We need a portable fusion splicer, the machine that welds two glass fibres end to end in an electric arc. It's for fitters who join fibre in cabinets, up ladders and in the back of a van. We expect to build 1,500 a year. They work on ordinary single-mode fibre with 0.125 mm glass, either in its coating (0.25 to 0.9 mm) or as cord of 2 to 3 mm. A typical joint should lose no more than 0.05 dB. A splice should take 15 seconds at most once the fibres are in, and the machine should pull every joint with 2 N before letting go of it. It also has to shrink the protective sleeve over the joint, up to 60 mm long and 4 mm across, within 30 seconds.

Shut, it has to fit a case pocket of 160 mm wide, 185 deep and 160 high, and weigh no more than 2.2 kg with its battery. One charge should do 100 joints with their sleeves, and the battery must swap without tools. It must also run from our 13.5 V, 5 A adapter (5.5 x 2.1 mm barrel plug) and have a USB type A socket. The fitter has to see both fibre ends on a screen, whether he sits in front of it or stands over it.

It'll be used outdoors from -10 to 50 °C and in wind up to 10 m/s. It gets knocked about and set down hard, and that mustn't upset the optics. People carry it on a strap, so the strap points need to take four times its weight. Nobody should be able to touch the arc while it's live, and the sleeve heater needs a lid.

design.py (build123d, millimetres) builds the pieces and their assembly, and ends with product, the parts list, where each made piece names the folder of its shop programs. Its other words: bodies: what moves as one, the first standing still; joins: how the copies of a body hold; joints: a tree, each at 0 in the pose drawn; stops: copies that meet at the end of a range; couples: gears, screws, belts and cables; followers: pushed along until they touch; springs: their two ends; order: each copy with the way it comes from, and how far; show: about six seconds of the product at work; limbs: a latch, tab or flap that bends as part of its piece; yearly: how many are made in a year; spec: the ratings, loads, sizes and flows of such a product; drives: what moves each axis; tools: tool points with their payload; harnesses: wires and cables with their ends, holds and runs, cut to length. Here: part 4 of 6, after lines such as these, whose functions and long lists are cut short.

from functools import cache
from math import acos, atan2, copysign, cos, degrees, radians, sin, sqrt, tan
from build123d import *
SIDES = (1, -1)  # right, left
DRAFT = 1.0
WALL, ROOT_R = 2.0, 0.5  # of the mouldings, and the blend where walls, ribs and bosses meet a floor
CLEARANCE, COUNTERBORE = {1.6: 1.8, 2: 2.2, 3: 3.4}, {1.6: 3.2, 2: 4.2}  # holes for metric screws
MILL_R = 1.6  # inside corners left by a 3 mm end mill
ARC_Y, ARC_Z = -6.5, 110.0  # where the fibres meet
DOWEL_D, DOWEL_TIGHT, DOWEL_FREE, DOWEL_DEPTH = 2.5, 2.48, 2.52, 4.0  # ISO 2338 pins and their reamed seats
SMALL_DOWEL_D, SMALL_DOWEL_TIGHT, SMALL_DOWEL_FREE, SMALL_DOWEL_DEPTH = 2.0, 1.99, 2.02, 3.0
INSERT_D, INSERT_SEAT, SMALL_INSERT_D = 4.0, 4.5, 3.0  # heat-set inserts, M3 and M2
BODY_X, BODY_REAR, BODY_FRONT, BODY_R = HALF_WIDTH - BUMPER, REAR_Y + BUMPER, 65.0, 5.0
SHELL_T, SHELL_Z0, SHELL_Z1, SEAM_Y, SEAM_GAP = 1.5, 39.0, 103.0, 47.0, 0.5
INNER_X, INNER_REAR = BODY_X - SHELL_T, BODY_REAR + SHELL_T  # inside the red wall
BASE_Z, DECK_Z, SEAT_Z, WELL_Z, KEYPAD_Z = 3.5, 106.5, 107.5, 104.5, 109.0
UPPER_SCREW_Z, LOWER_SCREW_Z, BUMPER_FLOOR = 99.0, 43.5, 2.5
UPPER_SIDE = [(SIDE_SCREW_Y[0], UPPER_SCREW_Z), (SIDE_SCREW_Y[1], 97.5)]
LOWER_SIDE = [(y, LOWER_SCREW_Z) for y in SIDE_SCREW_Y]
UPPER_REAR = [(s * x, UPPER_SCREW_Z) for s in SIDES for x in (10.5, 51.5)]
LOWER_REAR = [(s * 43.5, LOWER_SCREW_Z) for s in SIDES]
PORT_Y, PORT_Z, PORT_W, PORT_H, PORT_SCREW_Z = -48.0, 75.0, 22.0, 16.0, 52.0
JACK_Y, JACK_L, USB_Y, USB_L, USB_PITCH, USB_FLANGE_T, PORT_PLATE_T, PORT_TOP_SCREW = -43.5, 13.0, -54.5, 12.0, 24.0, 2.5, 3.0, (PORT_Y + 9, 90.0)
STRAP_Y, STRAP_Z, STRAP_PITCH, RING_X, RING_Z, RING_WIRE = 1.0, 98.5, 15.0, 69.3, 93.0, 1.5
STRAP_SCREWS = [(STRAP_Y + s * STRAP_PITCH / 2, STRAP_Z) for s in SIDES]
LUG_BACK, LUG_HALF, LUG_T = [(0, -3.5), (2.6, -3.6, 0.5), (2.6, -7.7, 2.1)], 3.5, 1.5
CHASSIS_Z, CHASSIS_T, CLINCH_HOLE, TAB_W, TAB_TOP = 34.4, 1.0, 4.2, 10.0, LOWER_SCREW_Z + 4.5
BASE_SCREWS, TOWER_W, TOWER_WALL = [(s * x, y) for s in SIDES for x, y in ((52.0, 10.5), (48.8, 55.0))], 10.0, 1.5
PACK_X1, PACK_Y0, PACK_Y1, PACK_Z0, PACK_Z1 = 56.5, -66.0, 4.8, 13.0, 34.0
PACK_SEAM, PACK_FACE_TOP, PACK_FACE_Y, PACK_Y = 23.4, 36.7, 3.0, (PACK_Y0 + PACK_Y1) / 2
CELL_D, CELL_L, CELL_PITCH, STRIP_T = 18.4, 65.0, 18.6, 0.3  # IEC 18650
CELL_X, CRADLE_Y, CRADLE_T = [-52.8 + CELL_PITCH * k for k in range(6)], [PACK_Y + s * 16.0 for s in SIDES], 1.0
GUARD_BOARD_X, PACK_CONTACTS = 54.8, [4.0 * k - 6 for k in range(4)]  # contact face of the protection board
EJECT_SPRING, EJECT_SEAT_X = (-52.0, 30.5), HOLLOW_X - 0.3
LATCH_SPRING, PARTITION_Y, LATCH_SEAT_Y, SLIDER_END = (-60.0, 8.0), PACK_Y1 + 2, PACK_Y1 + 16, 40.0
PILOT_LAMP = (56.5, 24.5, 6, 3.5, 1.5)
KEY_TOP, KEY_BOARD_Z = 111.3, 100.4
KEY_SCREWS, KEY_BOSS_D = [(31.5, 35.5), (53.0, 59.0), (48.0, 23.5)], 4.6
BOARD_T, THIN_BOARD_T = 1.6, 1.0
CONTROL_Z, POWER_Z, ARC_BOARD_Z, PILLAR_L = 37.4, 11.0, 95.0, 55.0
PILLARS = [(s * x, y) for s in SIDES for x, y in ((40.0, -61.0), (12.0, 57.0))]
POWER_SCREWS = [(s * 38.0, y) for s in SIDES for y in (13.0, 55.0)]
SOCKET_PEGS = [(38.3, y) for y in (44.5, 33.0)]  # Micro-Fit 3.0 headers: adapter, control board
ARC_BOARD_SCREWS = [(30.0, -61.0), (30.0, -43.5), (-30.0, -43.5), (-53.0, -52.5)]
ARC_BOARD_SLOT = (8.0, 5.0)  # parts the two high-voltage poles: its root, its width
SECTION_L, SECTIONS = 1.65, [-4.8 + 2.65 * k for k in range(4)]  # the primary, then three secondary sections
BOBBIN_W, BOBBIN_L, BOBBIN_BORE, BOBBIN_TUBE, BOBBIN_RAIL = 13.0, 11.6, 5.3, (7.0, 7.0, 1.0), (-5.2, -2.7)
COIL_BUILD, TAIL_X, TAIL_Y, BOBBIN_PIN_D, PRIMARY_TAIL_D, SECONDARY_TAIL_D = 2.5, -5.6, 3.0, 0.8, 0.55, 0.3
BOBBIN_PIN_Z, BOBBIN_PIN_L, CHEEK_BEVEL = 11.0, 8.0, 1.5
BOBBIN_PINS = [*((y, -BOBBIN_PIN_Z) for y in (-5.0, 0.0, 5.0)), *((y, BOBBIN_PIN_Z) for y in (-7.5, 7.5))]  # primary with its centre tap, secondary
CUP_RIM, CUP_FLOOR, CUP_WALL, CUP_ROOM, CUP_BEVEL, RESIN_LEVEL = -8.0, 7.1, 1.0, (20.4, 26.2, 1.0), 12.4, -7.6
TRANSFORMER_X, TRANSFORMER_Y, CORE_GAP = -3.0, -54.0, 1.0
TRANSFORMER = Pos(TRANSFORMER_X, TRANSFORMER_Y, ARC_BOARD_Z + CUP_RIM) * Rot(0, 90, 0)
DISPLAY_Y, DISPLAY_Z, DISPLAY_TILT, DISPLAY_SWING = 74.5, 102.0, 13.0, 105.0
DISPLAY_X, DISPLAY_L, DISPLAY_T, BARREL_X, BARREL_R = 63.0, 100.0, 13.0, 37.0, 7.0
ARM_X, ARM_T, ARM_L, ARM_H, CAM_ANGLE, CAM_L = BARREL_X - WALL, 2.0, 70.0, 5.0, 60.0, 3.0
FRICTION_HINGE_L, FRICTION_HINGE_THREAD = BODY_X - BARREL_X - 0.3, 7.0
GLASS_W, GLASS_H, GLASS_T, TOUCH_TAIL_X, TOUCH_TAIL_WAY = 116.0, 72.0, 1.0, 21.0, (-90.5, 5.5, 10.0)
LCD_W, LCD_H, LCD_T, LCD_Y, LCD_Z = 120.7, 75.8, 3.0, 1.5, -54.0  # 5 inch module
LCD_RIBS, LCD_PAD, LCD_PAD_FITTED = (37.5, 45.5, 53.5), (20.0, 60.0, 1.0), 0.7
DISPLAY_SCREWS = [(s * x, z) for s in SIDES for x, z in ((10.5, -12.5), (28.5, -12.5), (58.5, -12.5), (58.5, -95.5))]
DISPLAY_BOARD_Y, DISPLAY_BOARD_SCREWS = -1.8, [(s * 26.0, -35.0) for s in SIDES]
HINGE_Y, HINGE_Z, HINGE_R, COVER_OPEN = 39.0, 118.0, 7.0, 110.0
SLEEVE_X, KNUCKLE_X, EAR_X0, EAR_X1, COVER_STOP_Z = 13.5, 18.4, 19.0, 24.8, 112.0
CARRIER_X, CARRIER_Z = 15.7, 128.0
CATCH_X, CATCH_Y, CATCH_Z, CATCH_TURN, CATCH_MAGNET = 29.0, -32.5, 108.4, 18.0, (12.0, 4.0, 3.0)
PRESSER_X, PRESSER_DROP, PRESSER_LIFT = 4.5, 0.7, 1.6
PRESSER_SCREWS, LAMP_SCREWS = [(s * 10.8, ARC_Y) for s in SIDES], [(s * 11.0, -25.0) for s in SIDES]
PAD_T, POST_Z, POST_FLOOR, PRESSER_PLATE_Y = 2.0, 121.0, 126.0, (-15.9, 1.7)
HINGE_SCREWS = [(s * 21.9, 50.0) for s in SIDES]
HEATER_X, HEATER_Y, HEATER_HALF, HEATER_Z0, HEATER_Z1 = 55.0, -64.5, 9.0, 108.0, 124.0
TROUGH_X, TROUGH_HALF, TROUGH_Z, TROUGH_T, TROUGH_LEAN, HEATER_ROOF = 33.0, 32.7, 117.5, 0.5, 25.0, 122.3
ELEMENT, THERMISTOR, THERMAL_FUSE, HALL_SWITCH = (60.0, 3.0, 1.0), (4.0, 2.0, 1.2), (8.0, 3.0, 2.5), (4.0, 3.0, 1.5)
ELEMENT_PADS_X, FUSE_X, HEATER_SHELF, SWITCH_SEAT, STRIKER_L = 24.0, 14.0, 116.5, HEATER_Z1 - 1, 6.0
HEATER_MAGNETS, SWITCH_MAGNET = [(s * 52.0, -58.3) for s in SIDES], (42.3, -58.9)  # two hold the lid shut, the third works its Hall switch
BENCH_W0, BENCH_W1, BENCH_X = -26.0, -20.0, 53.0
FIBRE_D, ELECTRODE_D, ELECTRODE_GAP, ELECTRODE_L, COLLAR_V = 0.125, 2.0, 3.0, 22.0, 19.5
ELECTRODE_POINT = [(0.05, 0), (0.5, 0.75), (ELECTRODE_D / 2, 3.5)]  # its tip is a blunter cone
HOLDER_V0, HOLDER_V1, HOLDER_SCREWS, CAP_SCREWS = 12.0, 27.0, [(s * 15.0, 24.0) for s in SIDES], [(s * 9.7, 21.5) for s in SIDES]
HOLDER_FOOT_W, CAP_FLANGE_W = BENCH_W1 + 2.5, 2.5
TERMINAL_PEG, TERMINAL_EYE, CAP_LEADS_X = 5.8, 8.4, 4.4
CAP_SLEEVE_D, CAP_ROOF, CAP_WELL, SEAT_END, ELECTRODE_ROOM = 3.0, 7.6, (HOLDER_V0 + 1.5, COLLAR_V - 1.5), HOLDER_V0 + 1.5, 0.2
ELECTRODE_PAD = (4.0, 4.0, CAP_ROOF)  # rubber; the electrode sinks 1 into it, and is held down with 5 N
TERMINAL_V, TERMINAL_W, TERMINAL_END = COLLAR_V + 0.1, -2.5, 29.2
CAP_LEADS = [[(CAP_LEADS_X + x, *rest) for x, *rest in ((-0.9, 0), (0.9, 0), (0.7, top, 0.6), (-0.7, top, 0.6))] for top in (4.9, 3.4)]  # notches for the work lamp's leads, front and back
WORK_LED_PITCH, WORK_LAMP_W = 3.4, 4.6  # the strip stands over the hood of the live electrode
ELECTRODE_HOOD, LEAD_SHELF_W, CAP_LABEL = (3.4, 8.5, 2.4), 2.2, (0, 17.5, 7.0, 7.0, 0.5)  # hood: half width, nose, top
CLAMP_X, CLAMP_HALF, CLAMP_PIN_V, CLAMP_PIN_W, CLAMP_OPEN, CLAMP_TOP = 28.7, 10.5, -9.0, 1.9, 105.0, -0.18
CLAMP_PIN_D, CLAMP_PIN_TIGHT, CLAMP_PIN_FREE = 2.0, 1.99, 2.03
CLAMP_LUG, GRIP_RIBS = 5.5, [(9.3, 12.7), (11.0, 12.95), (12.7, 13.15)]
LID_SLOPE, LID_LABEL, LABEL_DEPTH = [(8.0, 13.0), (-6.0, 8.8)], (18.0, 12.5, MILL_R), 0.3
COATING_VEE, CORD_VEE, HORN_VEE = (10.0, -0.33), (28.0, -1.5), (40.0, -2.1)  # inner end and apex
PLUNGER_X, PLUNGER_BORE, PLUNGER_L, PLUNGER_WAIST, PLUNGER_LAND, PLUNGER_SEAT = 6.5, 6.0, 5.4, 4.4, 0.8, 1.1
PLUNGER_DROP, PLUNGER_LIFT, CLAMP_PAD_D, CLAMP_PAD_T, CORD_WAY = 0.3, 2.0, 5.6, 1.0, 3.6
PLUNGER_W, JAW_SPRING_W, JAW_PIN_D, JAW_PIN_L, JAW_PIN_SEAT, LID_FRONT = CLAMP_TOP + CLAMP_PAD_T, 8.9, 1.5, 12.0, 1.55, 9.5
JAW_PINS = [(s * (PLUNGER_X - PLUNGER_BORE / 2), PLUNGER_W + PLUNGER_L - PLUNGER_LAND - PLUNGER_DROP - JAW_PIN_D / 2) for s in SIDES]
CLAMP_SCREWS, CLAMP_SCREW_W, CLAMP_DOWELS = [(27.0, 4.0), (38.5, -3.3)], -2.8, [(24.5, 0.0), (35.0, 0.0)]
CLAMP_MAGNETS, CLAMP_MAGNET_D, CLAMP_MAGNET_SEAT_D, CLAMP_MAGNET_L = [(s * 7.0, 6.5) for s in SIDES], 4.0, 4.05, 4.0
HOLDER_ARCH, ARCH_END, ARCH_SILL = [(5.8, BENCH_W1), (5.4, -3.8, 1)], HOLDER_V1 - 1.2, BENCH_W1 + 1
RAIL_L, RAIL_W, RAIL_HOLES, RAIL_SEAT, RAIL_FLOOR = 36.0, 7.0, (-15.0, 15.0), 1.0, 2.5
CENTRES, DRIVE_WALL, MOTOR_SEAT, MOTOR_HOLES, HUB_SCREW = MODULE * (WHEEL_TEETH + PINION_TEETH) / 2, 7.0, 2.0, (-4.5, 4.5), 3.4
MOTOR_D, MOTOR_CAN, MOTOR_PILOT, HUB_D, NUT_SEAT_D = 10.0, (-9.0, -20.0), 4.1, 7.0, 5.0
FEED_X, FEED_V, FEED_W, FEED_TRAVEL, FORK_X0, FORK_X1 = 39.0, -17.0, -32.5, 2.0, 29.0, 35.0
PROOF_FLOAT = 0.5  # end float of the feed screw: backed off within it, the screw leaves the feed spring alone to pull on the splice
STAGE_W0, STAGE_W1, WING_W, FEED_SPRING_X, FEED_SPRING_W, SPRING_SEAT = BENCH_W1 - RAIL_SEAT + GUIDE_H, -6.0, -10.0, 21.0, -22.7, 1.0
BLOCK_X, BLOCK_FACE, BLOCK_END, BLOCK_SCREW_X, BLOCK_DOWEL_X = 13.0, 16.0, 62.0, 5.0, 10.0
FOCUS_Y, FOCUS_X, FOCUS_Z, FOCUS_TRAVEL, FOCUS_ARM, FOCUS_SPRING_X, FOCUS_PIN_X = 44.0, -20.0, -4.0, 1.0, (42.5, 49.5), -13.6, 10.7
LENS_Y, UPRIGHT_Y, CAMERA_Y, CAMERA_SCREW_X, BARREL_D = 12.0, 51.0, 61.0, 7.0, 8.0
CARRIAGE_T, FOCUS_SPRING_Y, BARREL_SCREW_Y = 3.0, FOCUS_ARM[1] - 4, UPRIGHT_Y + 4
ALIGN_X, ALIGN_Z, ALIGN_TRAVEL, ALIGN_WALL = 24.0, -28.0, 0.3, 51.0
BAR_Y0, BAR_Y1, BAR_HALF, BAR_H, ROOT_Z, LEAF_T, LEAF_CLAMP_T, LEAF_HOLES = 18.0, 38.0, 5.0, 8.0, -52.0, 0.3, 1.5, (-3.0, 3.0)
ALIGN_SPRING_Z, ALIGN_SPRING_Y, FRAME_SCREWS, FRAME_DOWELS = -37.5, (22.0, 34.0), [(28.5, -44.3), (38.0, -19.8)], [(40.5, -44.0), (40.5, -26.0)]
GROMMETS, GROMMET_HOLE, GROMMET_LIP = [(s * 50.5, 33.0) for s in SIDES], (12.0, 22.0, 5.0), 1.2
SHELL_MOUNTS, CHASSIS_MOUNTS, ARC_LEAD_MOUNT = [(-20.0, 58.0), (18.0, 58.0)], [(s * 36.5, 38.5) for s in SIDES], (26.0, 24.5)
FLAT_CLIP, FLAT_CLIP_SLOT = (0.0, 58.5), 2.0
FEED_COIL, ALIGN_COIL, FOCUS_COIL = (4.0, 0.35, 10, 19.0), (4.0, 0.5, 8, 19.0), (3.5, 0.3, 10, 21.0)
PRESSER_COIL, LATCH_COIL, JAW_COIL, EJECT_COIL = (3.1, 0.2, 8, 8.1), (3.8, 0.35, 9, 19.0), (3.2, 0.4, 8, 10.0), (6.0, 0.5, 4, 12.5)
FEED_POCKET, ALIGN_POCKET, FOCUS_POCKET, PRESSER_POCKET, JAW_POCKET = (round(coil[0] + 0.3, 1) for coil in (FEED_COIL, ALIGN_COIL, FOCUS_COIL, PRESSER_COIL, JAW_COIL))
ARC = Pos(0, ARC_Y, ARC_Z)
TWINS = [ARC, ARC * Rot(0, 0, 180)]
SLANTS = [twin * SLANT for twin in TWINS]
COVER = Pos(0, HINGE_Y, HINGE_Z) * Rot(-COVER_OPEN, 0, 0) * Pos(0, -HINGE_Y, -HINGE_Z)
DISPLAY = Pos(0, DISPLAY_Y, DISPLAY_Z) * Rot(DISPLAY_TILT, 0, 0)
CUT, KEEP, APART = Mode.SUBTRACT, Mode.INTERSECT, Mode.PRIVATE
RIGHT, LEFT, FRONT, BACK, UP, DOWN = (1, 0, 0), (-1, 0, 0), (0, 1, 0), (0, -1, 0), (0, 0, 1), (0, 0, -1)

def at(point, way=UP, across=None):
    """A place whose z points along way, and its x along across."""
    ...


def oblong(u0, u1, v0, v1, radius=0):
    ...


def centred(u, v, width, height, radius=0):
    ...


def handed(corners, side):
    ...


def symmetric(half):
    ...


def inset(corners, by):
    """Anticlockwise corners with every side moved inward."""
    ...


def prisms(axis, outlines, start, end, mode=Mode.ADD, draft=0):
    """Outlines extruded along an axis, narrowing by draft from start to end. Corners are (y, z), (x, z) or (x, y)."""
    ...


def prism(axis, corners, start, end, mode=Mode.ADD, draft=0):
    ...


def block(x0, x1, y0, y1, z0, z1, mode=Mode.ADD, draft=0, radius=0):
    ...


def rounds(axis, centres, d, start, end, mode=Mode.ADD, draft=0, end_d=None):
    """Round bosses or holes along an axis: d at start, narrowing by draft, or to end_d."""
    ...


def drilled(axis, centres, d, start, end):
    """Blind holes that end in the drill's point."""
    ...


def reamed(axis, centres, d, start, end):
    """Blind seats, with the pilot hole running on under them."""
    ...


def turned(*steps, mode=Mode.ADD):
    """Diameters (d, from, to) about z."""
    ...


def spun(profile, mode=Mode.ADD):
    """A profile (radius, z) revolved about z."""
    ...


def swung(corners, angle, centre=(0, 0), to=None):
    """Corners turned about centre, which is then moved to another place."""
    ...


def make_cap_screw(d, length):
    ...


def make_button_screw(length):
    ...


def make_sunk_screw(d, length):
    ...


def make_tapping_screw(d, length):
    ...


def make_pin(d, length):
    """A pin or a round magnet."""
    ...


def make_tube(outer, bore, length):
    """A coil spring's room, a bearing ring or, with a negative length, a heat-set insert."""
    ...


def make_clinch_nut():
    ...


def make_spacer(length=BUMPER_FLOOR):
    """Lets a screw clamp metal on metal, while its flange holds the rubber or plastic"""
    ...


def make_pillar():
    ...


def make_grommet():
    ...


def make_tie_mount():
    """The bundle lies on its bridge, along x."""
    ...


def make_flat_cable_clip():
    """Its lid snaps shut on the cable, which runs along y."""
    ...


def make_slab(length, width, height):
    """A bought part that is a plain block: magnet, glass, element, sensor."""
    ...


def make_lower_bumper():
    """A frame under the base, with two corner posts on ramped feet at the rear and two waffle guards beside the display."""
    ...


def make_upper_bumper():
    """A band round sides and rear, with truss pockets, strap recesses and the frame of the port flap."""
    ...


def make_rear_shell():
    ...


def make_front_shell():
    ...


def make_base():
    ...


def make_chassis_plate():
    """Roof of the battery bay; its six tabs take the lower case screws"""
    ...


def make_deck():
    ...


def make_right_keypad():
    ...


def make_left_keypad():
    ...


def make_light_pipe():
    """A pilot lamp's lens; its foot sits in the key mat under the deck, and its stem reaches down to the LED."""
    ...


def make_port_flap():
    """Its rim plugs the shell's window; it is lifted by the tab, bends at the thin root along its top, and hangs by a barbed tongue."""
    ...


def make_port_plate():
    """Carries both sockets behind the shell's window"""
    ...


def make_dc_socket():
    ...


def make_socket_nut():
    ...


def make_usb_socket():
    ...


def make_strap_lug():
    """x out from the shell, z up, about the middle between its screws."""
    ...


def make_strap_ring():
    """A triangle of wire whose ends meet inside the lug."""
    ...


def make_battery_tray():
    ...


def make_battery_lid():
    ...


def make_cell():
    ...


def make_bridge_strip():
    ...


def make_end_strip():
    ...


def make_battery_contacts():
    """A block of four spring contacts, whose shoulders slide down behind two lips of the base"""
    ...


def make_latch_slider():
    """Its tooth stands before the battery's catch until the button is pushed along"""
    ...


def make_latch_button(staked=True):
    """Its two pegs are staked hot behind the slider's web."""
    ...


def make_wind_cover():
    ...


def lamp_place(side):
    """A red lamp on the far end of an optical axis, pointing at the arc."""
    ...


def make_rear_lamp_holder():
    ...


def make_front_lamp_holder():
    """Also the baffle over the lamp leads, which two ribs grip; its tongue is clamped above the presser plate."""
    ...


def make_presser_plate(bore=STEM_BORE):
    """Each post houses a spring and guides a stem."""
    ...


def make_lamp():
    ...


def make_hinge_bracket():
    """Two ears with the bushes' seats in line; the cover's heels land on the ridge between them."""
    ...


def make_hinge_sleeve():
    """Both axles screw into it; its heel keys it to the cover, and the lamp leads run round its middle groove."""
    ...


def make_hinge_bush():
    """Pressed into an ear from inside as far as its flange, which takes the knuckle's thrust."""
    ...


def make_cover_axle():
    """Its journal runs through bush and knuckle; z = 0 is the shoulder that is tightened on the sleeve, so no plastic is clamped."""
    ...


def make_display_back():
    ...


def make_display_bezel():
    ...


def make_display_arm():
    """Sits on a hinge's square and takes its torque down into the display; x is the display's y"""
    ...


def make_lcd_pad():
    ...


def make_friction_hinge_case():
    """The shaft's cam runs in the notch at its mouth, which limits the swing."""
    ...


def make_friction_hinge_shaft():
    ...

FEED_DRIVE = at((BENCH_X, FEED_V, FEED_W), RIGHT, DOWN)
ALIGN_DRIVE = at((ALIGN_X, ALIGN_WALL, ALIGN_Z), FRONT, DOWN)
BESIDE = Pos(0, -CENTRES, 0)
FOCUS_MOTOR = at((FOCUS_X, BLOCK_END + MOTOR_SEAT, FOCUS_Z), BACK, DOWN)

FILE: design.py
# ---------------------------------------------------------------- Electrodes and fibre clamps


@cache
def make_electrode_holder():
    """A bridge on two hollow legs over the microscope, walled at the back. Along its top run the electrode's seat and two shelves that lift the work lamp's leads clear of the collar."""
    with BuildPart() as arch:
        prism("y", symmetric(HOLDER_ARCH), 0, 30)
        prism("x", [(ARCH_END, ARCH_SILL), (30, ARCH_SILL), (30, 0), (ARCH_END - 0.2, 0)], -10, 10, CUT)
    with BuildPart() as p:
        block(-12.7, 12.7, HOLDER_V0 - 0.2, HOLDER_V1 + 0.2, BENCH_W1, 0, draft=0.6, radius=1)
        block(-18, 18, HOLDER_V1 - 9, HOLDER_V1, BENCH_W1, HOLDER_FOOT_W, draft=DRAFT, radius=1.5)
        add(arch.part, mode=CUT)
        for s in SIDES:
            prism("z", centred(s * 9.2, (HOLDER_V0 + HOLDER_V1) / 2, 4, 12.2, 0.8), BENCH_W1, -5.2, CUT, 0.5)
            prisms("z", [centred(s * 9.2, HOLDER_V0 + 4.1, 3.4, 4.6, 0.8), centred(s * 9.2, HOLDER_V1 - 2.3, 3.4, 1.4, 0.6)], -5.5, -2.2, CUT, DRAFT)
        rounds("y", [(0, 0)], ELECTRODE_D, 0, SEAT_END, CUT)
        prism("y", symmetric([(ELECTRODE_D / 2, -ELECTRODE_D / 2 - ELECTRODE_ROOM, 0.5), (ELECTRODE_D / 2 + 0.02, 0)]), SEAT_END, COLLAR_V, CUT)  # guides it sideways only, so that its collar lies on the terminal
        block(-2.6, 2.6, COLLAR_V, 30, TERMINAL_W, 0, CUT)
        prisms("z", [oblong(s * (CAP_LEADS_X - 0.8), s * (CAP_LEADS_X + 0.8), HOLDER_V0 + 1.9, COLLAR_V + 4.5, 0.5) for s in SIDES], 0, LEAD_SHELF_W, draft=DRAFT)
        rounds("z", [(0, TERMINAL_V + TERMINAL_PEG)], 1.5, TERMINAL_W, -ELECTRODE_ROOM, draft=DRAFT)  # keeps the terminal in place
        rounds("z", HOLDER_SCREWS, 2.6, BENCH_W1, BENCH_W1 + 3, CUT)
        rounds("z", CAP_SCREWS, SMALL_INSERT_D, 0, -4, CUT)
    return p.part


@cache
def make_electrode_cap():
    """It lies flat on the holder, and its screws clamp steel sleeves on the inserts. Only its pad presses the electrode into the seat and the collar onto the terminal; its long ribs keep the work lamp's leads off both."""
    hood = [(HOLDER_V0, -2), (HOLDER_V1, -2), (HOLDER_V1, 4.5, 1), (24, 9, 2), (HOLDER_V0, 9)]
    plan = symmetric([(7, HOLDER_V0), (7, HOLDER_V1, 1)])
    with BuildPart() as hollow:
        for s in SIDES:
            block(s * 3.3, s * 5.6, HOLDER_V0 + 1.5, HOLDER_V1 - 1.5, 0, 8, draft=DRAFT)
        block(-2.2, 2.2, *CAP_WELL, 0, 8, draft=DRAFT)
        block(-2.2, 2.2, COLLAR_V - 0.1, COLLAR_V + 4.1, 0, 8, draft=DRAFT)
        block(-2.7, 2.7, COLLAR_V + 1.4, COLLAR_V + 2.6, 8, 2 + ELECTRODE_ROOM, CUT, DRAFT)
        prism("x", inset(hood, 9 - CAP_ROOF), -7, 7, KEEP)
    with BuildPart() as p:
        prism("x", hood, -7, 7)
        prism("z", plan, 0, 10, KEEP, DRAFT)
        prism("y", symmetric([(7.2, 0), (7.2, 7.4, 2), (5.9, 9.1, 1)]), 0, 30, KEEP)
        prism("z", centred(*CAP_LABEL), 9, 8.8, CUT)  # field for the warning label
        for s in SIDES:
            prism("z", handed([(4.5, HOLDER_V0), (8, HOLDER_V0), (8, HOLDER_V0 + 3.5)], s), 10, 8.4, CUT)
        block(-12.3, 12.3, 18, 25, 0, CAP_FLANGE_W, draft=DRAFT, radius=2.5)
        block(-3.1, 3.1, HOLDER_V1 - 1, TERMINAL_END, 0, CAP_FLANGE_W, draft=DRAFT, radius=0.6)  # roof over the live terminal
        shield = block(-8.5, 8.5, HOLDER_V0, HOLDER_V0 + 1.6, 0, 6.5, APART, DRAFT)
        add(shield.fillet(1.5, shield.edges().filter_by(Axis.Y).group_by(Axis.Z)[-1]))
        add(hollow.part, mode=CUT)
        for notch, end in zip(CAP_LEADS, (0, 30)):
            prisms("y", [handed(notch, s) for s in SIDES], COLLAR_V, end, CUT)
        half, nose, top = ELECTRODE_HOOD
        prism("y", symmetric([(half, 0), (half - 0.1, top, 0.8)]), nose, HOLDER_V0 + 1)
        rounds("y", [(0, 0)], ELECTRODE_D + 2 * ELECTRODE_ROOM, 0, COLLAR_V, CUT)
        rounds("z", CAP_SCREWS, CAP_SLEEVE_D + 0.1, 0, CAP_FLANGE_W, CUT)
    return p.part


@cache
def make_electrode_pad():
    with BuildPart() as p:
        prism("z", centred(0, 0, *ELECTRODE_PAD[:2]), 0, ELECTRODE_PAD[2])
    return p.part


@cache
def make_work_lamp():
    """Three white LEDs on a strip."""
    with BuildPart() as p:
        prism("z", centred(0, 0, 3 * WORK_LED_PITCH, WORK_LED_PITCH), 0, 0.4)
        prisms("z", [centred(k * WORK_LED_PITCH, 0, 3, 3, 0.3) for k in (-1, 0, 1)], 0.4, 1)
    return p.part


@cache
def make_electrode():
    with BuildPart() as p:
        spun([(0, 0), *ELECTRODE_POINT, (ELECTRODE_D / 2, ELECTRODE_L), (0, ELECTRODE_L)])
    return p.part


@cache
def make_electrode_collar():
    with BuildPart() as p:
        turned((4, 0, 4))
        chamfer(p.edges().filter_by(GeomType.CIRCLE), 0.2)
        turned((ELECTRODE_D, 0, 4), mode=CUT)
    return p.part


@cache
def make_electrode_terminal():
    """Lies under the collar; the high-voltage lead is soldered into its eye"""
    with BuildPart() as p:
        block(-2.5, 2.5, 0, TERMINAL_END - TERMINAL_V, 0, 0.5, radius=0.8)
        rounds("z", [(0, TERMINAL_EYE)], 1, 0, 0.5, CUT)
        rounds("z", [(0, TERMINAL_PEG)], 1.6, 0, 0.5, CUT)
    return p.part


@cache
def make_right_clamp_base():
    """Under the inner jaw a fine vee takes coatings of 0.25 to 0.9, under the outer one a deep vee takes cord of 2 to 3; two horns lead into it. The lid opens onto the step behind the lug."""
    pin, step, (x0, x1) = [(CLAMP_PIN_V, CLAMP_PIN_W)], CLAMP_PIN_W - 3, (CLAMP_X - CLAMP_LUG, CLAMP_X + CLAMP_LUG)
    plan = [(13.5, -4, 1), (17.5, -6, MILL_R), (17.5, -12.5, 1), (41, -12.5, 1), (41, -7, MILL_R), (48, -7, 2), (48, 7, 2), (41, 7, MILL_R), (41, 10, 1), (17.5, 10, 1), (17.5, 6, MILL_R), (13.5, 4, 1)]
    with BuildPart() as p:
        prism("z", plan, STAGE_W1, CLAMP_TOP)
        prism("z", [(0, -13), (60, -13), (60, -6.2), (x1, -6.2, MILL_R), (x1, CLAMP_PIN_V - 2), (x0, CLAMP_PIN_V - 2), (x0, -6.2, MILL_R), (0, -6.2)], step, 1, CUT)
        prism("x", oblong(CLAMP_PIN_V - 2, CLAMP_PIN_V + 2, step, CLAMP_PIN_W), x0, x1)
        rounds("x", pin, 4, x0, x1)
        block(43.5, 46.5, -6, 6, CLAMP_TOP, 2.5, radius=0.8)
        for (start, apex), end, angle, depth in ((COATING_VEE, CORD_VEE[0], 120, 1), (CORD_VEE, HORN_VEE[0], 120, 1.5), (HORN_VEE, 60, 90, 5)):
            slope = tan(radians(angle / 2))
            prism("x", symmetric([(0, apex), (depth * slope, apex + depth)]), start, end, CUT)
            rounds("z", [(start, 0)], -2 * apex * slope, 0, apex, CUT, end_d=0)
        rounds("x", pin, CLAMP_PIN_TIGHT, 0, 60, CUT)
        rounds("z", CLAMP_SCREWS, CLEARANCE[2], STAGE_W1, 0, CUT)
        rounds("z", CLAMP_SCREWS, COUNTERBORE[2], CLAMP_SCREW_W, 0, CUT)
        rounds("z", [(CLAMP_X + x, v) for x, v in CLAMP_MAGNETS], CLAMP_MAGNET_SEAT_D, CLAMP_TOP, CLAMP_TOP - CLAMP_MAGNET_L, CUT)
        reamed("z", CLAMP_DOWELS, DOWEL_FREE, STAGE_W1, STAGE_W1 + 2.5)
    return p.part


def make_left_clamp_base():
    with BuildPart() as p:
        add(make_right_clamp_base())
        mirror(about=Plane.YZ, mode=Mode.REPLACE)
    return p.part


LID_LEAN = degrees(atan2(LID_SLOPE[0][1] - LID_SLOPE[1][1], LID_SLOPE[0][0] - LID_SLOPE[1][0]))
LID_TOP = Pos(0, *(sum(ends) / 2 for ends in zip(*LID_SLOPE))) * Rot(LID_LEAN, 0, 0)

@cache
def make_clamp_lid():
    """Its top, with a sunk field for the label, rises toward a ribbed finger tab. It shuts on the base whatever lies in the vees, since both jaws give way."""
    v, w, jaws = CLAMP_PIN_V, CLAMP_PIN_W, [(s * PLUNGER_X, 0) for s in SIDES]
    side = [(v - 2, CLAMP_TOP, 2), (LID_FRONT, CLAMP_TOP), (LID_FRONT, 10.5, 2.1), (14.5, 12), (14.5, 13.8), LID_SLOPE[0], (*LID_SLOPE[1], 3), (v - 2, 6.5)]
    with BuildPart() as p:
        prism("x", side, -CLAMP_HALF, CLAMP_HALF)
        prism("z", symmetric([(CLAMP_HALF, -12), (CLAMP_HALF, LID_FRONT), (7.5, 14.5, 2)]), -2, 15, KEEP)
        block(-CLAMP_LUG - 0.1, CLAMP_LUG + 0.1, -15, v + 3.8, -2, w + 2.5, CUT, radius=MILL_R)
        rounds("x", [(v, w)], CLAMP_PIN_FREE, -11, 11, CUT)
        prisms("x", [swung(symmetric([(0, 0), (1, 1)]), 0, to=rib) for rib in GRIP_RIBS], -11, 11, CUT)
        with Locations(LID_TOP):
            prism("z", centred(0, 0, *LID_LABEL), 1, -LABEL_DEPTH, CUT)
        rounds("z", CLAMP_MAGNETS, CLAMP_MAGNET_SEAT_D, CLAMP_TOP, CLAMP_TOP + CLAMP_MAGNET_L + 0.1, CUT)
        # Way of the cord, and the jaws' guides, spring seats and pin holes
        block(-11, 11, -CORD_WAY / 2, CORD_WAY / 2, CLAMP_TOP, PLUNGER_LIFT, CUT)
        rounds("z", jaws, PLUNGER_BORE, CLAMP_TOP, PLUNGER_W + PLUNGER_L + PLUNGER_LIFT, CUT)
        rounds("z", jaws, JAW_POCKET, CLAMP_TOP, JAW_SPRING_W, CUT)
        drilled("y", JAW_PINS, JAW_PIN_SEAT, LID_FRONT, LID_FRONT - JAW_PIN_L)
    return p.part


@cache
def make_clamp_jaw():
    """A sprung plunger with its pad under z = 0; the pin across its waist keeps it in the open lid"""
    with BuildPart() as p:
        turned((PLUNGER_WAIST, 0, PLUNGER_L), *((PLUNGER_BORE - 0.08, z, z + PLUNGER_LAND) for z in (0, PLUNGER_L - PLUNGER_LAND)))
        drilled("z", [(0, 0)], JAW_POCKET, PLUNGER_L, PLUNGER_SEAT)
    return p.part


@cache
def make_clamp_pad():
    with BuildPart() as p:
        turned((CLAMP_PAD_D, 0, CLAMP_PAD_T))
    return p.part


# ---------------------------------------------------------------- Boards and transformer


def board(corners, holes=(), d=3.2, thickness=BOARD_T):
    with BuildPart() as p:
        prism("z", corners, 0, thickness)
        if holes:
            rounds("z", holes, d, 0, thickness, CUT)
    return p.part


def make_control_board():
    return board(oblong(-47, 47, -66, 61.5, 2), PILLARS)


def make_power_board():
    with BuildPart() as p:
        add(board(oblong(-43, 43, 8, 60, 2), POWER_SCREWS, 2.4))
        rounds("z", SOCKET_PEGS, 3, 0, BOARD_T, CUT)
    return p.part


def make_arc_board():
    """Forked at its high-voltage end: from one pole to the other is 36 along the laminate."""
    root, width = ARC_BOARD_SLOT
    rear, front = (TRANSFORMER_Y - s * width / 2 for s in SIDES)
    fork = [(-34.5, -39.5, 2), (-34.5, front, 1), (root, front, 2), (root, rear, 2), (-34.5, rear, 1), (-34.5, -65.5, 2)]
    with BuildPart() as p:
        add(board([*fork, (35.5, -65.5, 2), (35.5, -56.5, 2), (57, -56.5, 2), (57, -39.5, 2)], handed(ARC_BOARD_SCREWS, -1)))
        rounds("z", [(-TRANSFORMER_X - z, TRANSFORMER_Y + y) for y, z in BOBBIN_PINS], BOBBIN_PIN_D + 0.2, 0, BOARD_T, CUT)
    return p.part


def key_board(side):
    plan = [(27, 30, 1), (45.5, 19.5, 1), (61.5, 19.5, 1), (61.5, 46, 1), (57.8, 46, 1), (57.8, 62.5, 1), (27, 62.5, 1)]
    return board(handed(plan, side), handed(KEY_SCREWS, side), 2.4)


def make_right_key_board():
    return key_board(1)


def make_left_key_board():
    return key_board(-1)


@cache
def make_camera_board():
    return board(oblong(-10, 10, -13, 8, 1), [(s * CAMERA_SCREW_X, 0) for s in SIDES], 2.0)


def make_display_board():
    return board(centred(0, 0, 60, 30, 2), [(x, 0) for x, _ in DISPLAY_BOARD_SCREWS], 2.4, THIN_BOARD_T)


def make_protection_board():
    return board(centred(0, 0, 64, 18, 1), thickness=THIN_BOARD_T)


def tail_notches():
    return [oblong(-BOBBIN_W, BOBBIN_RAIL[0], y0, y1) for y0, y1 in ((-BOBBIN_W, 0.6 - TAIL_Y), (-1.1, 1.1), (TAIL_Y - 0.6, BOBBIN_W))]


def crossover_slot():
    return oblong(BOBBIN_TUBE[0] / 2, BOBBIN_W, -0.6, 0.6)


def make_bobbin():
    """For an EE19 core; a rail at each end carries the pins out beyond the ferrite. Notches pass the tails, slots the crossovers."""
    half, end, lean = BOBBIN_W / 2, BOBBIN_L / 2, 0.06
    faces = [-end - 1, *(z + length for z in SECTIONS for length in (0, SECTION_L)), end + 1]
    with BuildPart() as p:
        for z0, z1 in zip(faces[::2], faces[1::2]):
            prism("y", [(0, z0), (half, z0 + lean), (half, z1 - lean), (0, z1), (-half, z1 - lean), (-half, z0 + lean)], -half, half)
        prism("z", [(0, -half), (half, lean - half), (half, half - lean), (0, half), (-half, half - lean), (-half, lean - half)], -end, end, KEEP)
        prism("x", centred(0, 0, 2 * BOBBIN_W, BOBBIN_L), -half, half, KEEP, 0.5)
        prism("z", centred(0, 0, *BOBBIN_TUBE), 0.5 - end, end - 0.5)
        prisms("z", [[(half, s * (half - CHEEK_BEVEL)), (half, s * half), (half - CHEEK_BEVEL, s * half)] for s in SIDES], -end, end, CUT)
        for s, (y, z) in zip(SIDES, (BOBBIN_PINS[4], BOBBIN_PINS[2])):
            prism("x", symmetric([(half - 0.1, s * (end - 0.4)), (half - 0.1, s * (end + 1)), (y + 1.5, z - s * 1.5), (y + 1.5, z + s * 1.5, 0.5)]), *BOBBIN_RAIL)
        prisms("z", tail_notches(), -end, end, CUT)
        prism("z", crossover_slot(), SECTIONS[1], SECTIONS[-1] + SECTION_L, CUT)
        prism("z", centred(0, 0, BOBBIN_BORE, BOBBIN_BORE), end, -end, CUT, 0.5)
        rounds("x", BOBBIN_PINS, BOBBIN_PIN_D, -half, 0, CUT)
    return p.part


def coil_sections(levels):
    tube = centred(0, 0, *BOBBIN_TUBE)
    for z in levels:
        prism("z", inset(tube, -COIL_BUILD), z, z + SECTION_L)
        prism("z", tube, z, z + SECTION_L, CUT)


def strand(d, *places):
    """A wire led through these places."""
    with BuildLine(mode=APART) as path:
        if len(places) > 2:
            FilletPolyline(*places, radius=d)
        else:
            Line(*places)
    sweep(Face(Wire.make_circle(d / 2, Plane(places[0], z_dir=Vector(places[1]) - Vector(places[0])))), path.wire())


def tail(d, pin, *way):
    """A winding's end, led along way (y, z) and wrapped round its pin under the rail."""
    bore = BOBBIN_PIN_D + 0.04
    strand(d, *((TAIL_X, *place) for place in (*way, pin)))
    rounds("x", [pin], bore + 2 * d, BOBBIN_RAIL[0], BOBBIN_RAIL[0] - 1)
    rounds("x", [pin], bore, 0, -BOBBIN_W, CUT)


def make_primary_winding():
    """With its start, centre tap and finish."""
    with BuildPart() as p:
        coil_sections(SECTIONS[:1])
        for k, pin in enumerate(BOBBIN_PINS[:3], -1):
            tail(PRIMARY_TAIL_D, pin, (k * (TAIL_Y - 0.5), SECTIONS[0] + SECTION_L / 2))
    return p.part


def make_secondary_winding():
    """Three sections in series, each starting on the tube; the start's tail is led wide of them, behind 2 of resin."""
    tube, (start, finish) = BOBBIN_TUBE[0] / 2, BOBBIN_PINS[3:]
    middles = [z + SECTION_L / 2 for z in SECTIONS[1:]]
    with BuildPart() as p:
        coil_sections(SECTIONS[1:])
        for one, other in zip(middles, middles[1:]):
            strand(SECONDARY_TAIL_D, (tube + COIL_BUILD - 0.3, 0, one + 0.5), (tube + 0.3, 0, other - 0.5))
        tail(SECONDARY_TAIL_D, start, (-TAIL_Y, middles[0]), (start[0], middles[0]))
        tail(SECONDARY_TAIL_D, finish, (TAIL_Y, middles[-1]))
    return p.part


@cache
def make_ferrite_core():
    with BuildPart() as p:
        prism("x", symmetric([(9.5, 8.3), (9.5, 0), (7, 0), (7, 5.8), (2.5, 5.8), (2.5, CORE_GAP / 2)]), -2.5, 2.5)
    return p.part


CORE_HALVES, PIN_SEATS = [Rot(0, turn, 0) for turn in (0, 180)], [at((BOBBIN_RAIL[1], y, z), LEFT) for y, z in BOBBIN_PINS]


def cup_form(wall):
    """The potting cup's hollow, or with a wall its outer body; its bevel clears the rear microscope."""
    reach = CUP_BEVEL + wall * sqrt(2)
    with BuildPart(mode=APART) as p:
        prism("x", inset(centred(0, 0, *CUP_ROOM), -wall), CUP_RIM, CUP_FLOOR + wall, draft=0.5)
        prism("z", [(CUP_RIM, CUP_RIM - reach), (reach, 0), (CUP_RIM, reach - CUP_RIM)], -20, 20, KEEP)
    return p.part


def make_potting_cup():
    """The bobbin's end cheeks stand on two ribs of its floor, and its rim stands on the board."""
    with BuildPart() as p:
        add(cup_form(CUP_WALL))
        add(cup_form(0), mode=CUT)
        prisms("x", [centred(0, s * (BOBBIN_L / 2 - 0.5), 6, 1.2) for s in SIDES], CUP_FLOOR, BOBBIN_W / 2)
    return p.part


def make_potting():
    """Poured under vacuum round windings, tails, core and the roots of the pins."""
    with BuildPart() as p:
        add(cup_form(0))
        block(CUP_RIM, RESIN_LEVEL, -20, 20, -20, 20, CUT)
        prism("z", centred(0, 0, BOBBIN_BORE + 0.4, BOBBIN_BORE + 0.4), -BOBBIN_L / 2, BOBBIN_L / 2, CUT)  # the films round the core's leg and on the cheeks are not drawn
        for z in SECTIONS:
            prism("z", inset(centred(0, 0, *BOBBIN_TUBE), -COIL_BUILD), z - 0.1, z + SECTION_L + 0.1, CUT)
        for piece in (make_potting_cup(), make_bobbin(), make_primary_winding(), make_secondary_winding(), *each(CORE_HALVES, make_ferrite_core())):
            add(piece, mode=CUT)
        rounds("x", BOBBIN_PINS, BOBBIN_PIN_D + 0.04, BOBBIN_RAIL[1], CUP_RIM, CUT)
    return p.part


# ---------------------------------------------------------------- Assembly


def up(points, z, frame=Location()):
    return [frame * at((x, y, z)) for x, y in points]


def down(points, z, frame=Location()):
    return [frame * at((x, y, z), DOWN) for x, y in points]


def round_case(side_holes, rear_holes, depth, way=1):
    """Places on the sides and the rear, so far outside the red wall, pointing out (1) or in (-1)."""
    sides = [at((s * (BODY_X + depth), y, z), (way * s, 0, 0)) for s in SIDES for y, z in side_holes]
    return sides + [at((x, BODY_REAR - depth, z), (0, -way, 0)) for x, z in rear_holes]


def within(frames, *places):
    return [frame * place for frame in frames for place in places]


def each(places, piece):
    return [place * piece for place in places]


UPPER_CASE, LOWER_CASE = round_case(UPPER_SIDE, UPPER_REAR, BUMPER_FLOOR), round_case(LOWER_SIDE, LOWER_REAR, BUMPER_FLOOR)
EARS, PORT_FRAME = round_case([(DISPLAY_Y, DISPLAY_Z)], [], BUMPER_FLOOR), at((-BODY_X - BUMPER_FLOOR, PORT_Y, PORT_SCREW_Z), LEFT)
FEED_DRIVES, ALIGN_DRIVES = within(TWINS, FEED_DRIVE), within(SLANTS, ALIGN_DRIVE)
PINIONS = within(FEED_DRIVES + ALIGN_DRIVES, BESIDE)
WHEELS = FEED_DRIVES + within(ALIGN_DRIVES, Pos(0, 0, ALIGN_TRAVEL))
MOTORS = within(PINIONS, Pos(0, 0, -MOTOR_SEAT)) + within(SLANTS, FOCUS_MOTOR)
HUB_SCREWS = within(WHEELS + PINIONS + within(MOTORS[4:], Pos(0, 0, 1 + MOTOR_SEAT)), at((HUB_D / 2, 0, HUB_SCREW), RIGHT))
GUIDES = within(TWINS, Pos(FEED_X, 0, BENCH_W1 - RAIL_SEAT)) + within(SLANTS, at((0, FOCUS_Y, -BLOCK_FACE), UP, FRONT))
SPINDLE_NUTS = within(ALIGN_DRIVES, Pos(0, 0, -DRIVE_WALL)) + within(SLANTS, at((FOCUS_X, FOCUS_ARM[1], FOCUS_Z), BACK))
LEAF_CLAMPS = within(SLANTS, *(at((ALIGN_X, y, z), way) for z in (ALIGN_Z, ROOT_Z) for y, way in ((BAR_Y0 - LEAF_T, BACK), (BAR_Y1 + LEAF_T, FRONT))))
LEAF_PINS = within(SLANTS, *(at((ALIGN_X, y, z), way) * Pos(0, 0, -SMALL_DOWEL_DEPTH) for y, z, way in ((BAR_Y0, ALIGN_Z, BACK), (BAR_Y0, ROOT_Z, BACK), (BAR_Y1, ROOT_Z, FRONT))))
BEARINGS = within(FEED_DRIVES, Pos(0, 0, -DRIVE_WALL), at((0, 0, -PROOF_FLOAT), DOWN))
PRESSERS = up([(s * PRESSER_X, ARC_Y) for s in SIDES], 0, COVER)
CLAMP_LIDS = up([(s * CLAMP_X, 0) for s in SIDES], 0, ARC)
JAWS = up([(s * (CLAMP_X + x), 0) for s in SIDES for x in (-PLUNGER_X, PLUNGER_X)], PLUNGER_W, ARC)
FRICTION_HINGES = [at((s * (BODY_X - FRICTION_HINGE_L), 0, 0), (s, 0, 0), DOWN) for s in SIDES]
DC_SOCKET, USB_SOCKET = at((-INNER_X, JACK_Y, PORT_Z), LEFT), at((PORT_PLATE_T - INNER_X, USB_Y, PORT_Z), LEFT)
UNDER_ELEMENT = Pos(0, HEATER_Y, TROUGH_Z - ELEMENT[2])
COVER_SWITCH = Pos(CATCH_X + 6.2, CATCH_Y + 2, WELL_Z - WALL - HALL_SWITCH[2])
HEATER_SWITCH = Pos(*SWITCH_MAGNET, SWITCH_SEAT - HALL_SWITCH[2])
TERMINALS = within(TWINS, Pos(0, TERMINAL_V, TERMINAL_W))
TIE_MOUNTS = down(CHASSIS_MOUNTS, CHASSIS_Z) + [at((-INNER_X, y, z), RIGHT) for y, z in SHELL_MOUNTS] + up([ARC_LEAD_MOUNT], BENCH_W1, ARC)
# Springs: place of one end, fitted length
FEED_SPRINGS = within(TWINS, at((FEED_SPRING_X, FEED_V, FEED_SPRING_W), RIGHT)), FORK_X0 + SPRING_SEAT - FEED_SPRING_X
ALIGN_SPRINGS = within(SLANTS, at((ALIGN_X, ALIGN_SPRING_Y[0] - SPRING_SEAT, ALIGN_SPRING_Z), FRONT)), ALIGN_SPRING_Y[1] - ALIGN_SPRING_Y[0] + 2 * SPRING_SEAT
FOCUS_SPRINGS = within(SLANTS, at((FOCUS_SPRING_X, BLOCK_END, FOCUS_Z), BACK)), BLOCK_END - FOCUS_SPRING_Y
PRESSER_SPRINGS = within(PRESSERS, at((0, 0, POST_FLOOR), DOWN)), POST_FLOOR - POST_Z + PRESSER_LIFT
LATCH_SPRINGS = [at((LATCH_SPRING[0], PARTITION_Y, LATCH_SPRING[1]), FRONT)], LATCH_SEAT_Y - PARTITION_Y
JAW_SPRINGS = within(JAWS, at((0, 0, JAW_SPRING_W - PLUNGER_W), DOWN)), JAW_SPRING_W - PLUNGER_W - PLUNGER_SEAT
EJECT_SPRINGS = [at((EJECT_SEAT_X, *EJECT_SPRING), LEFT)], EJECT_SEAT_X - PACK_X1 + 0.05


def coil(sizes, fitted):
    outer, wire = sizes[:2]
    return make_tube(outer, outer - 2 * wire, fitted)


def make_feed_spring():
    return coil(FEED_COIL, FEED_SPRINGS[1])


def make_alignment_spring():
    return coil(ALIGN_COIL, ALIGN_SPRINGS[1])


def make_focus_spring():
    return coil(FOCUS_COIL, FOCUS_SPRINGS[1])


def make_presser_spring():
    return coil(PRESSER_COIL, PRESSER_SPRINGS[1])


def make_latch_spring():
    return coil(LATCH_COIL, LATCH_SPRINGS[1])


def make_jaw_spring():
    return coil(JAW_COIL, JAW_SPRINGS[1])


def make_eject_spring():
    return coil(EJECT_COIL, EJECT_SPRINGS[1])


if __name__ == "__main__":
    strip_y = CELL_L / 2
    assembly = Compound(children=[
        Location() * make_base(),  # Base-1
        Location() * make_lower_bumper(),  # Lower bumper-1
        Location() * make_upper_bumper(),  # Upper bumper-1
        Location() * make_rear_shell(),  # Rear shell-1
        Location() * make_front_shell(),  # Front shell-1
        Location() * make_deck(),  # Deck-1
        Location() * make_chassis_plate(),  # Chassis plate-1
        *each(up(GROMMETS, CHASSIS_Z), make_grommet()),  # Grommet
        *each(TIE_MOUNTS, make_tie_mount()),  # Tie mount
        at((*FLAT_CLIP, DECK_Z - WALL), DOWN) * make_flat_cable_clip(),  # Flat cable clip-1
        *each(UPPER_CASE, make_spacer()),  # Upper spacer
        *each(UPPER_CASE, make_cap_screw(3, 8)),  # Upper case screw
        *each(round_case(UPPER_SIDE, UPPER_REAR, -SHELL_T), make_tube(INSERT_D, 3, -4)),  # Case insert
        *each(LOWER_CASE, make_spacer()),  # Lower spacer
        *each(LOWER_CASE, make_cap_screw(3, 8)),  # Lower case screw
        *each(round_case(LOWER_SIDE, LOWER_REAR, -SHELL_T - CHASSIS_T, -1), make_clinch_nut()),  # Tab nut
        *each(EARS, make_spacer()),  # Ear spacer
        *each(EARS, make_cap_screw(3, 8)),  # Ear screw
        *each(up(BASE_SCREWS, CHASSIS_Z + CHASSIS_T), make_clinch_nut()),  # Chassis nut
        *each(down(BASE_SCREWS, CHASSIS_Z - WALL), make_cap_screw(3, 6)),  # Bottom screw
        *each([at((s * BODY_X, STRAP_Y, STRAP_Z), UP, (s, 0, 0)) for s in SIDES], make_strap_lug()),  # Strap lug
        *each([Pos(s * RING_X, STRAP_Y, RING_Z) for s in SIDES], make_strap_ring()),  # Strap ring
        *each(round_case(STRAP_SCREWS, [], LUG_T), make_button_screw(6)),  # Strap screw
        *each(round_case(STRAP_SCREWS, [], -SHELL_T, -1), make_clinch_nut()),  # Strap nut
        Location() * make_port_flap(),  # Port flap-1
        Location() * make_port_plate(),  # Port plate-1
        PORT_FRAME * make_spacer(),  # Port spacer-1
        PORT_FRAME * make_cap_screw(3, 10),  # Port frame screw-1
        at((-INNER_X + PORT_PLATE_T, PORT_Y, PORT_SCREW_Z), RIGHT) * make_clinch_nut(),  # Port nut-1
        at((-BODY_X, *PORT_TOP_SCREW), LEFT) * make_sunk_screw(2, 4),  # Port plate screw-1
        DC_SOCKET * make_dc_socket(),  # DC socket-1
        at((-INNER_X + PORT_PLATE_T, JACK_Y, PORT_Z), RIGHT) * make_socket_nut(),  # Socket nut-1
        USB_SOCKET * make_usb_socket(),  # USB socket-1
        *each([at((-INNER_X + PORT_PLATE_T + USB_FLANGE_T, USB_Y, PORT_Z + s * USB_PITCH / 2), RIGHT) for s in SIDES], make_cap_screw(2, 5)),  # USB screw
        Location() * make_right_keypad(),  # Right keypad-1
        Location() * make_left_keypad(),  # Left keypad-1
        *each([Pos(s * PILOT_LAMP[0], PILOT_LAMP[1], KEYPAD_Z - WALL) for s in SIDES], make_light_pipe()),  # Light pipe
        Pos(0, 0, KEY_BOARD_Z) * make_right_key_board(),  # Right key board-1
        Pos(0, 0, KEY_BOARD_Z) * make_left_key_board(),  # Left key board-1
        *each(down(KEY_SCREWS + handed(KEY_SCREWS, -1), KEY_BOARD_Z), make_tapping_screw(2.2, 6.5)),  # Key board screw
        Location() * make_battery_tray(),  # Battery tray-1
        Location() * make_battery_lid(),  # Battery lid-1
        *each([at((x, PACK_Y - s * strip_y, PACK_SEAM), (0, s, 0)) for x, s in zip(CELL_X, (1, 1, -1, -1, 1, 1))], make_cell()),  # Cell
        *each([at((sum(x) / 4, PACK_Y + s * strip_y, PACK_SEAM), (0, s, 0)) for x, s in ((CELL_X[:4], 1), (CELL_X[2:], -1))], make_bridge_strip()),  # Bridge strip
        *each([at((sum(x) / 2, PACK_Y + s * strip_y, PACK_SEAM), (0, s, 0)) for x, s in ((CELL_X[4:], 1), (CELL_X[:2], -1))], make_end_strip()),  # End strip
        at((GUARD_BOARD_X, PACK_Y, PACK_SEAM), LEFT) * make_protection_board(),  # Protection board-1
        Location() * make_battery_contacts(),  # Battery contacts-1
        Location() * make_latch_slider(),  # Latch slider-1
        Location() * make_latch_button(),  # Latch button-1
        *each(LATCH_SPRINGS[0], make_latch_spring()),  # Latch spring
        EJECT_SPRINGS[0][0] * make_eject_spring(),  # Eject spring-1
        Pos(0, 0, POWER_Z) * make_power_board(),  # Power board-1
        *each(up(POWER_SCREWS, POWER_Z + BOARD_T), make_tapping_screw(2.2, 6.5)),  # Power board screw
        Pos(0, 0, CONTROL_Z) * make_control_board(),  # Control board-1
        *each(up(PILLARS, CONTROL_Z + BOARD_T), make_pillar()),  # Pillar
        *each(down(PILLARS, CONTROL_Z + BOARD_T + PILLAR_L), make_tube(INSERT_D, 3, -4)),  # Pillar insert
        *each(down(PILLARS, CONTROL_Z), make_button_screw(6)),  # Control board screw
        at((0, 0, ARC_BOARD_Z + BOARD_T), DOWN, LEFT) * make_arc_board(),  # Arc board-1
        *each(down(ARC_BOARD_SCREWS, ARC_BOARD_Z), make_tapping_screw(2.9, 8)),  # Arc board screw
        TRANSFORMER * make_bobbin(),  # Bobbin-1
        *each(within([TRANSFORMER], *PIN_SEATS), make_pin(BOBBIN_PIN_D, BOBBIN_PIN_L)),  # Bobbin pin
        TRANSFORMER * make_primary_winding(),  # Primary winding-1
        TRANSFORMER * make_secondary_winding(),  # Secondary winding-1
        *each(within([TRANSFORMER], *CORE_HALVES), make_ferrite_core()),  # Ferrite core
        TRANSFORMER * make_potting_cup(),  # Potting cup-1
        TRANSFORMER * make_potting(),  # Potting-1
        DISPLAY * make_display_back(),  # Display back-1
        DISPLAY * make_display_bezel(),  # Display bezel-1
        DISPLAY * at((0, LCD_Y, LCD_Z), FRONT) * make_slab(LCD_W, LCD_H, LCD_T),  # LCD-1
        *each([DISPLAY * at((s * LCD_RIBS[1], LCD_Y, LCD_Z + 3), BACK) for s in SIDES], make_lcd_pad()),  # LCD pad
        DISPLAY * at((0, DISPLAY_T / 2 - GLASS_T, LCD_Z), FRONT) * make_slab(GLASS_W, GLASS_H, GLASS_T),  # Touch glass-1
        DISPLAY * at((0, DISPLAY_BOARD_Y, DISPLAY_BOARD_SCREWS[0][1]), FRONT) * make_display_board(),  # Display board-1
        *each([DISPLAY * at((x, DISPLAY_BOARD_Y, z), FRONT) for x, z in DISPLAY_BOARD_SCREWS], make_tube(SMALL_INSERT_D, 2, -3)),  # Display insert
        *each([DISPLAY * at((x, DISPLAY_BOARD_Y + THIN_BOARD_T, z), FRONT) for x, z in DISPLAY_BOARD_SCREWS], make_cap_screw(2, 4)),  # Display board screw
        *each([DISPLAY * at((x, -WALL, z), BACK) for x, z in DISPLAY_SCREWS], make_tapping_screw(2.2, 6.5)),  # Display screw
        *each([DISPLAY * at((x, 0, 0), RIGHT) for x in (ARM_X - ARM_T, -ARM_X)], make_display_arm()),  # Display arm
        *each(within([DISPLAY * Rot(DISPLAY_SWING / 2 - DISPLAY_TILT, 0, 0)], *FRICTION_HINGES), make_friction_hinge_case()),  # Friction hinge case
        *each(within([DISPLAY], *FRICTION_HINGES), make_friction_hinge_shaft()),  # Friction hinge shaft
        Location() * make_hinge_bracket(),  # Hinge bracket-1
        *each(down(HINGE_SCREWS, DECK_Z - WALL), make_cap_screw(3, 6)),  # Hinge screw
        *each([at((s * EAR_X0, HINGE_Y, HINGE_Z), (s, 0, 0)) for s in SIDES], make_hinge_bush()),  # Hinge bush
        *each([at((s * SLEEVE_X, HINGE_Y, HINGE_Z), (s, 0, 0)) for s in SIDES], make_cover_axle()),  # Cover axle
        COVER * make_wind_cover(),  # Wind cover-1
        COVER * make_hinge_sleeve(),  # Hinge sleeve-1
        COVER * make_rear_lamp_holder(),  # Rear lamp holder-1
        COVER * make_front_lamp_holder(),  # Front lamp holder-1
        COVER * make_presser_plate(),  # Presser plate-1
        *each([COVER * lamp_place(s) for s in SIDES], make_lamp()),  # Imaging lamp
        *each(down(LAMP_SCREWS, CARRIER_Z, COVER), make_tapping_screw(2.9, 9.5)),  # Lamp holder screw
        *each(down(PRESSER_SCREWS, CARRIER_Z - 1, COVER), make_cap_screw(2, 8)),  # Presser screw
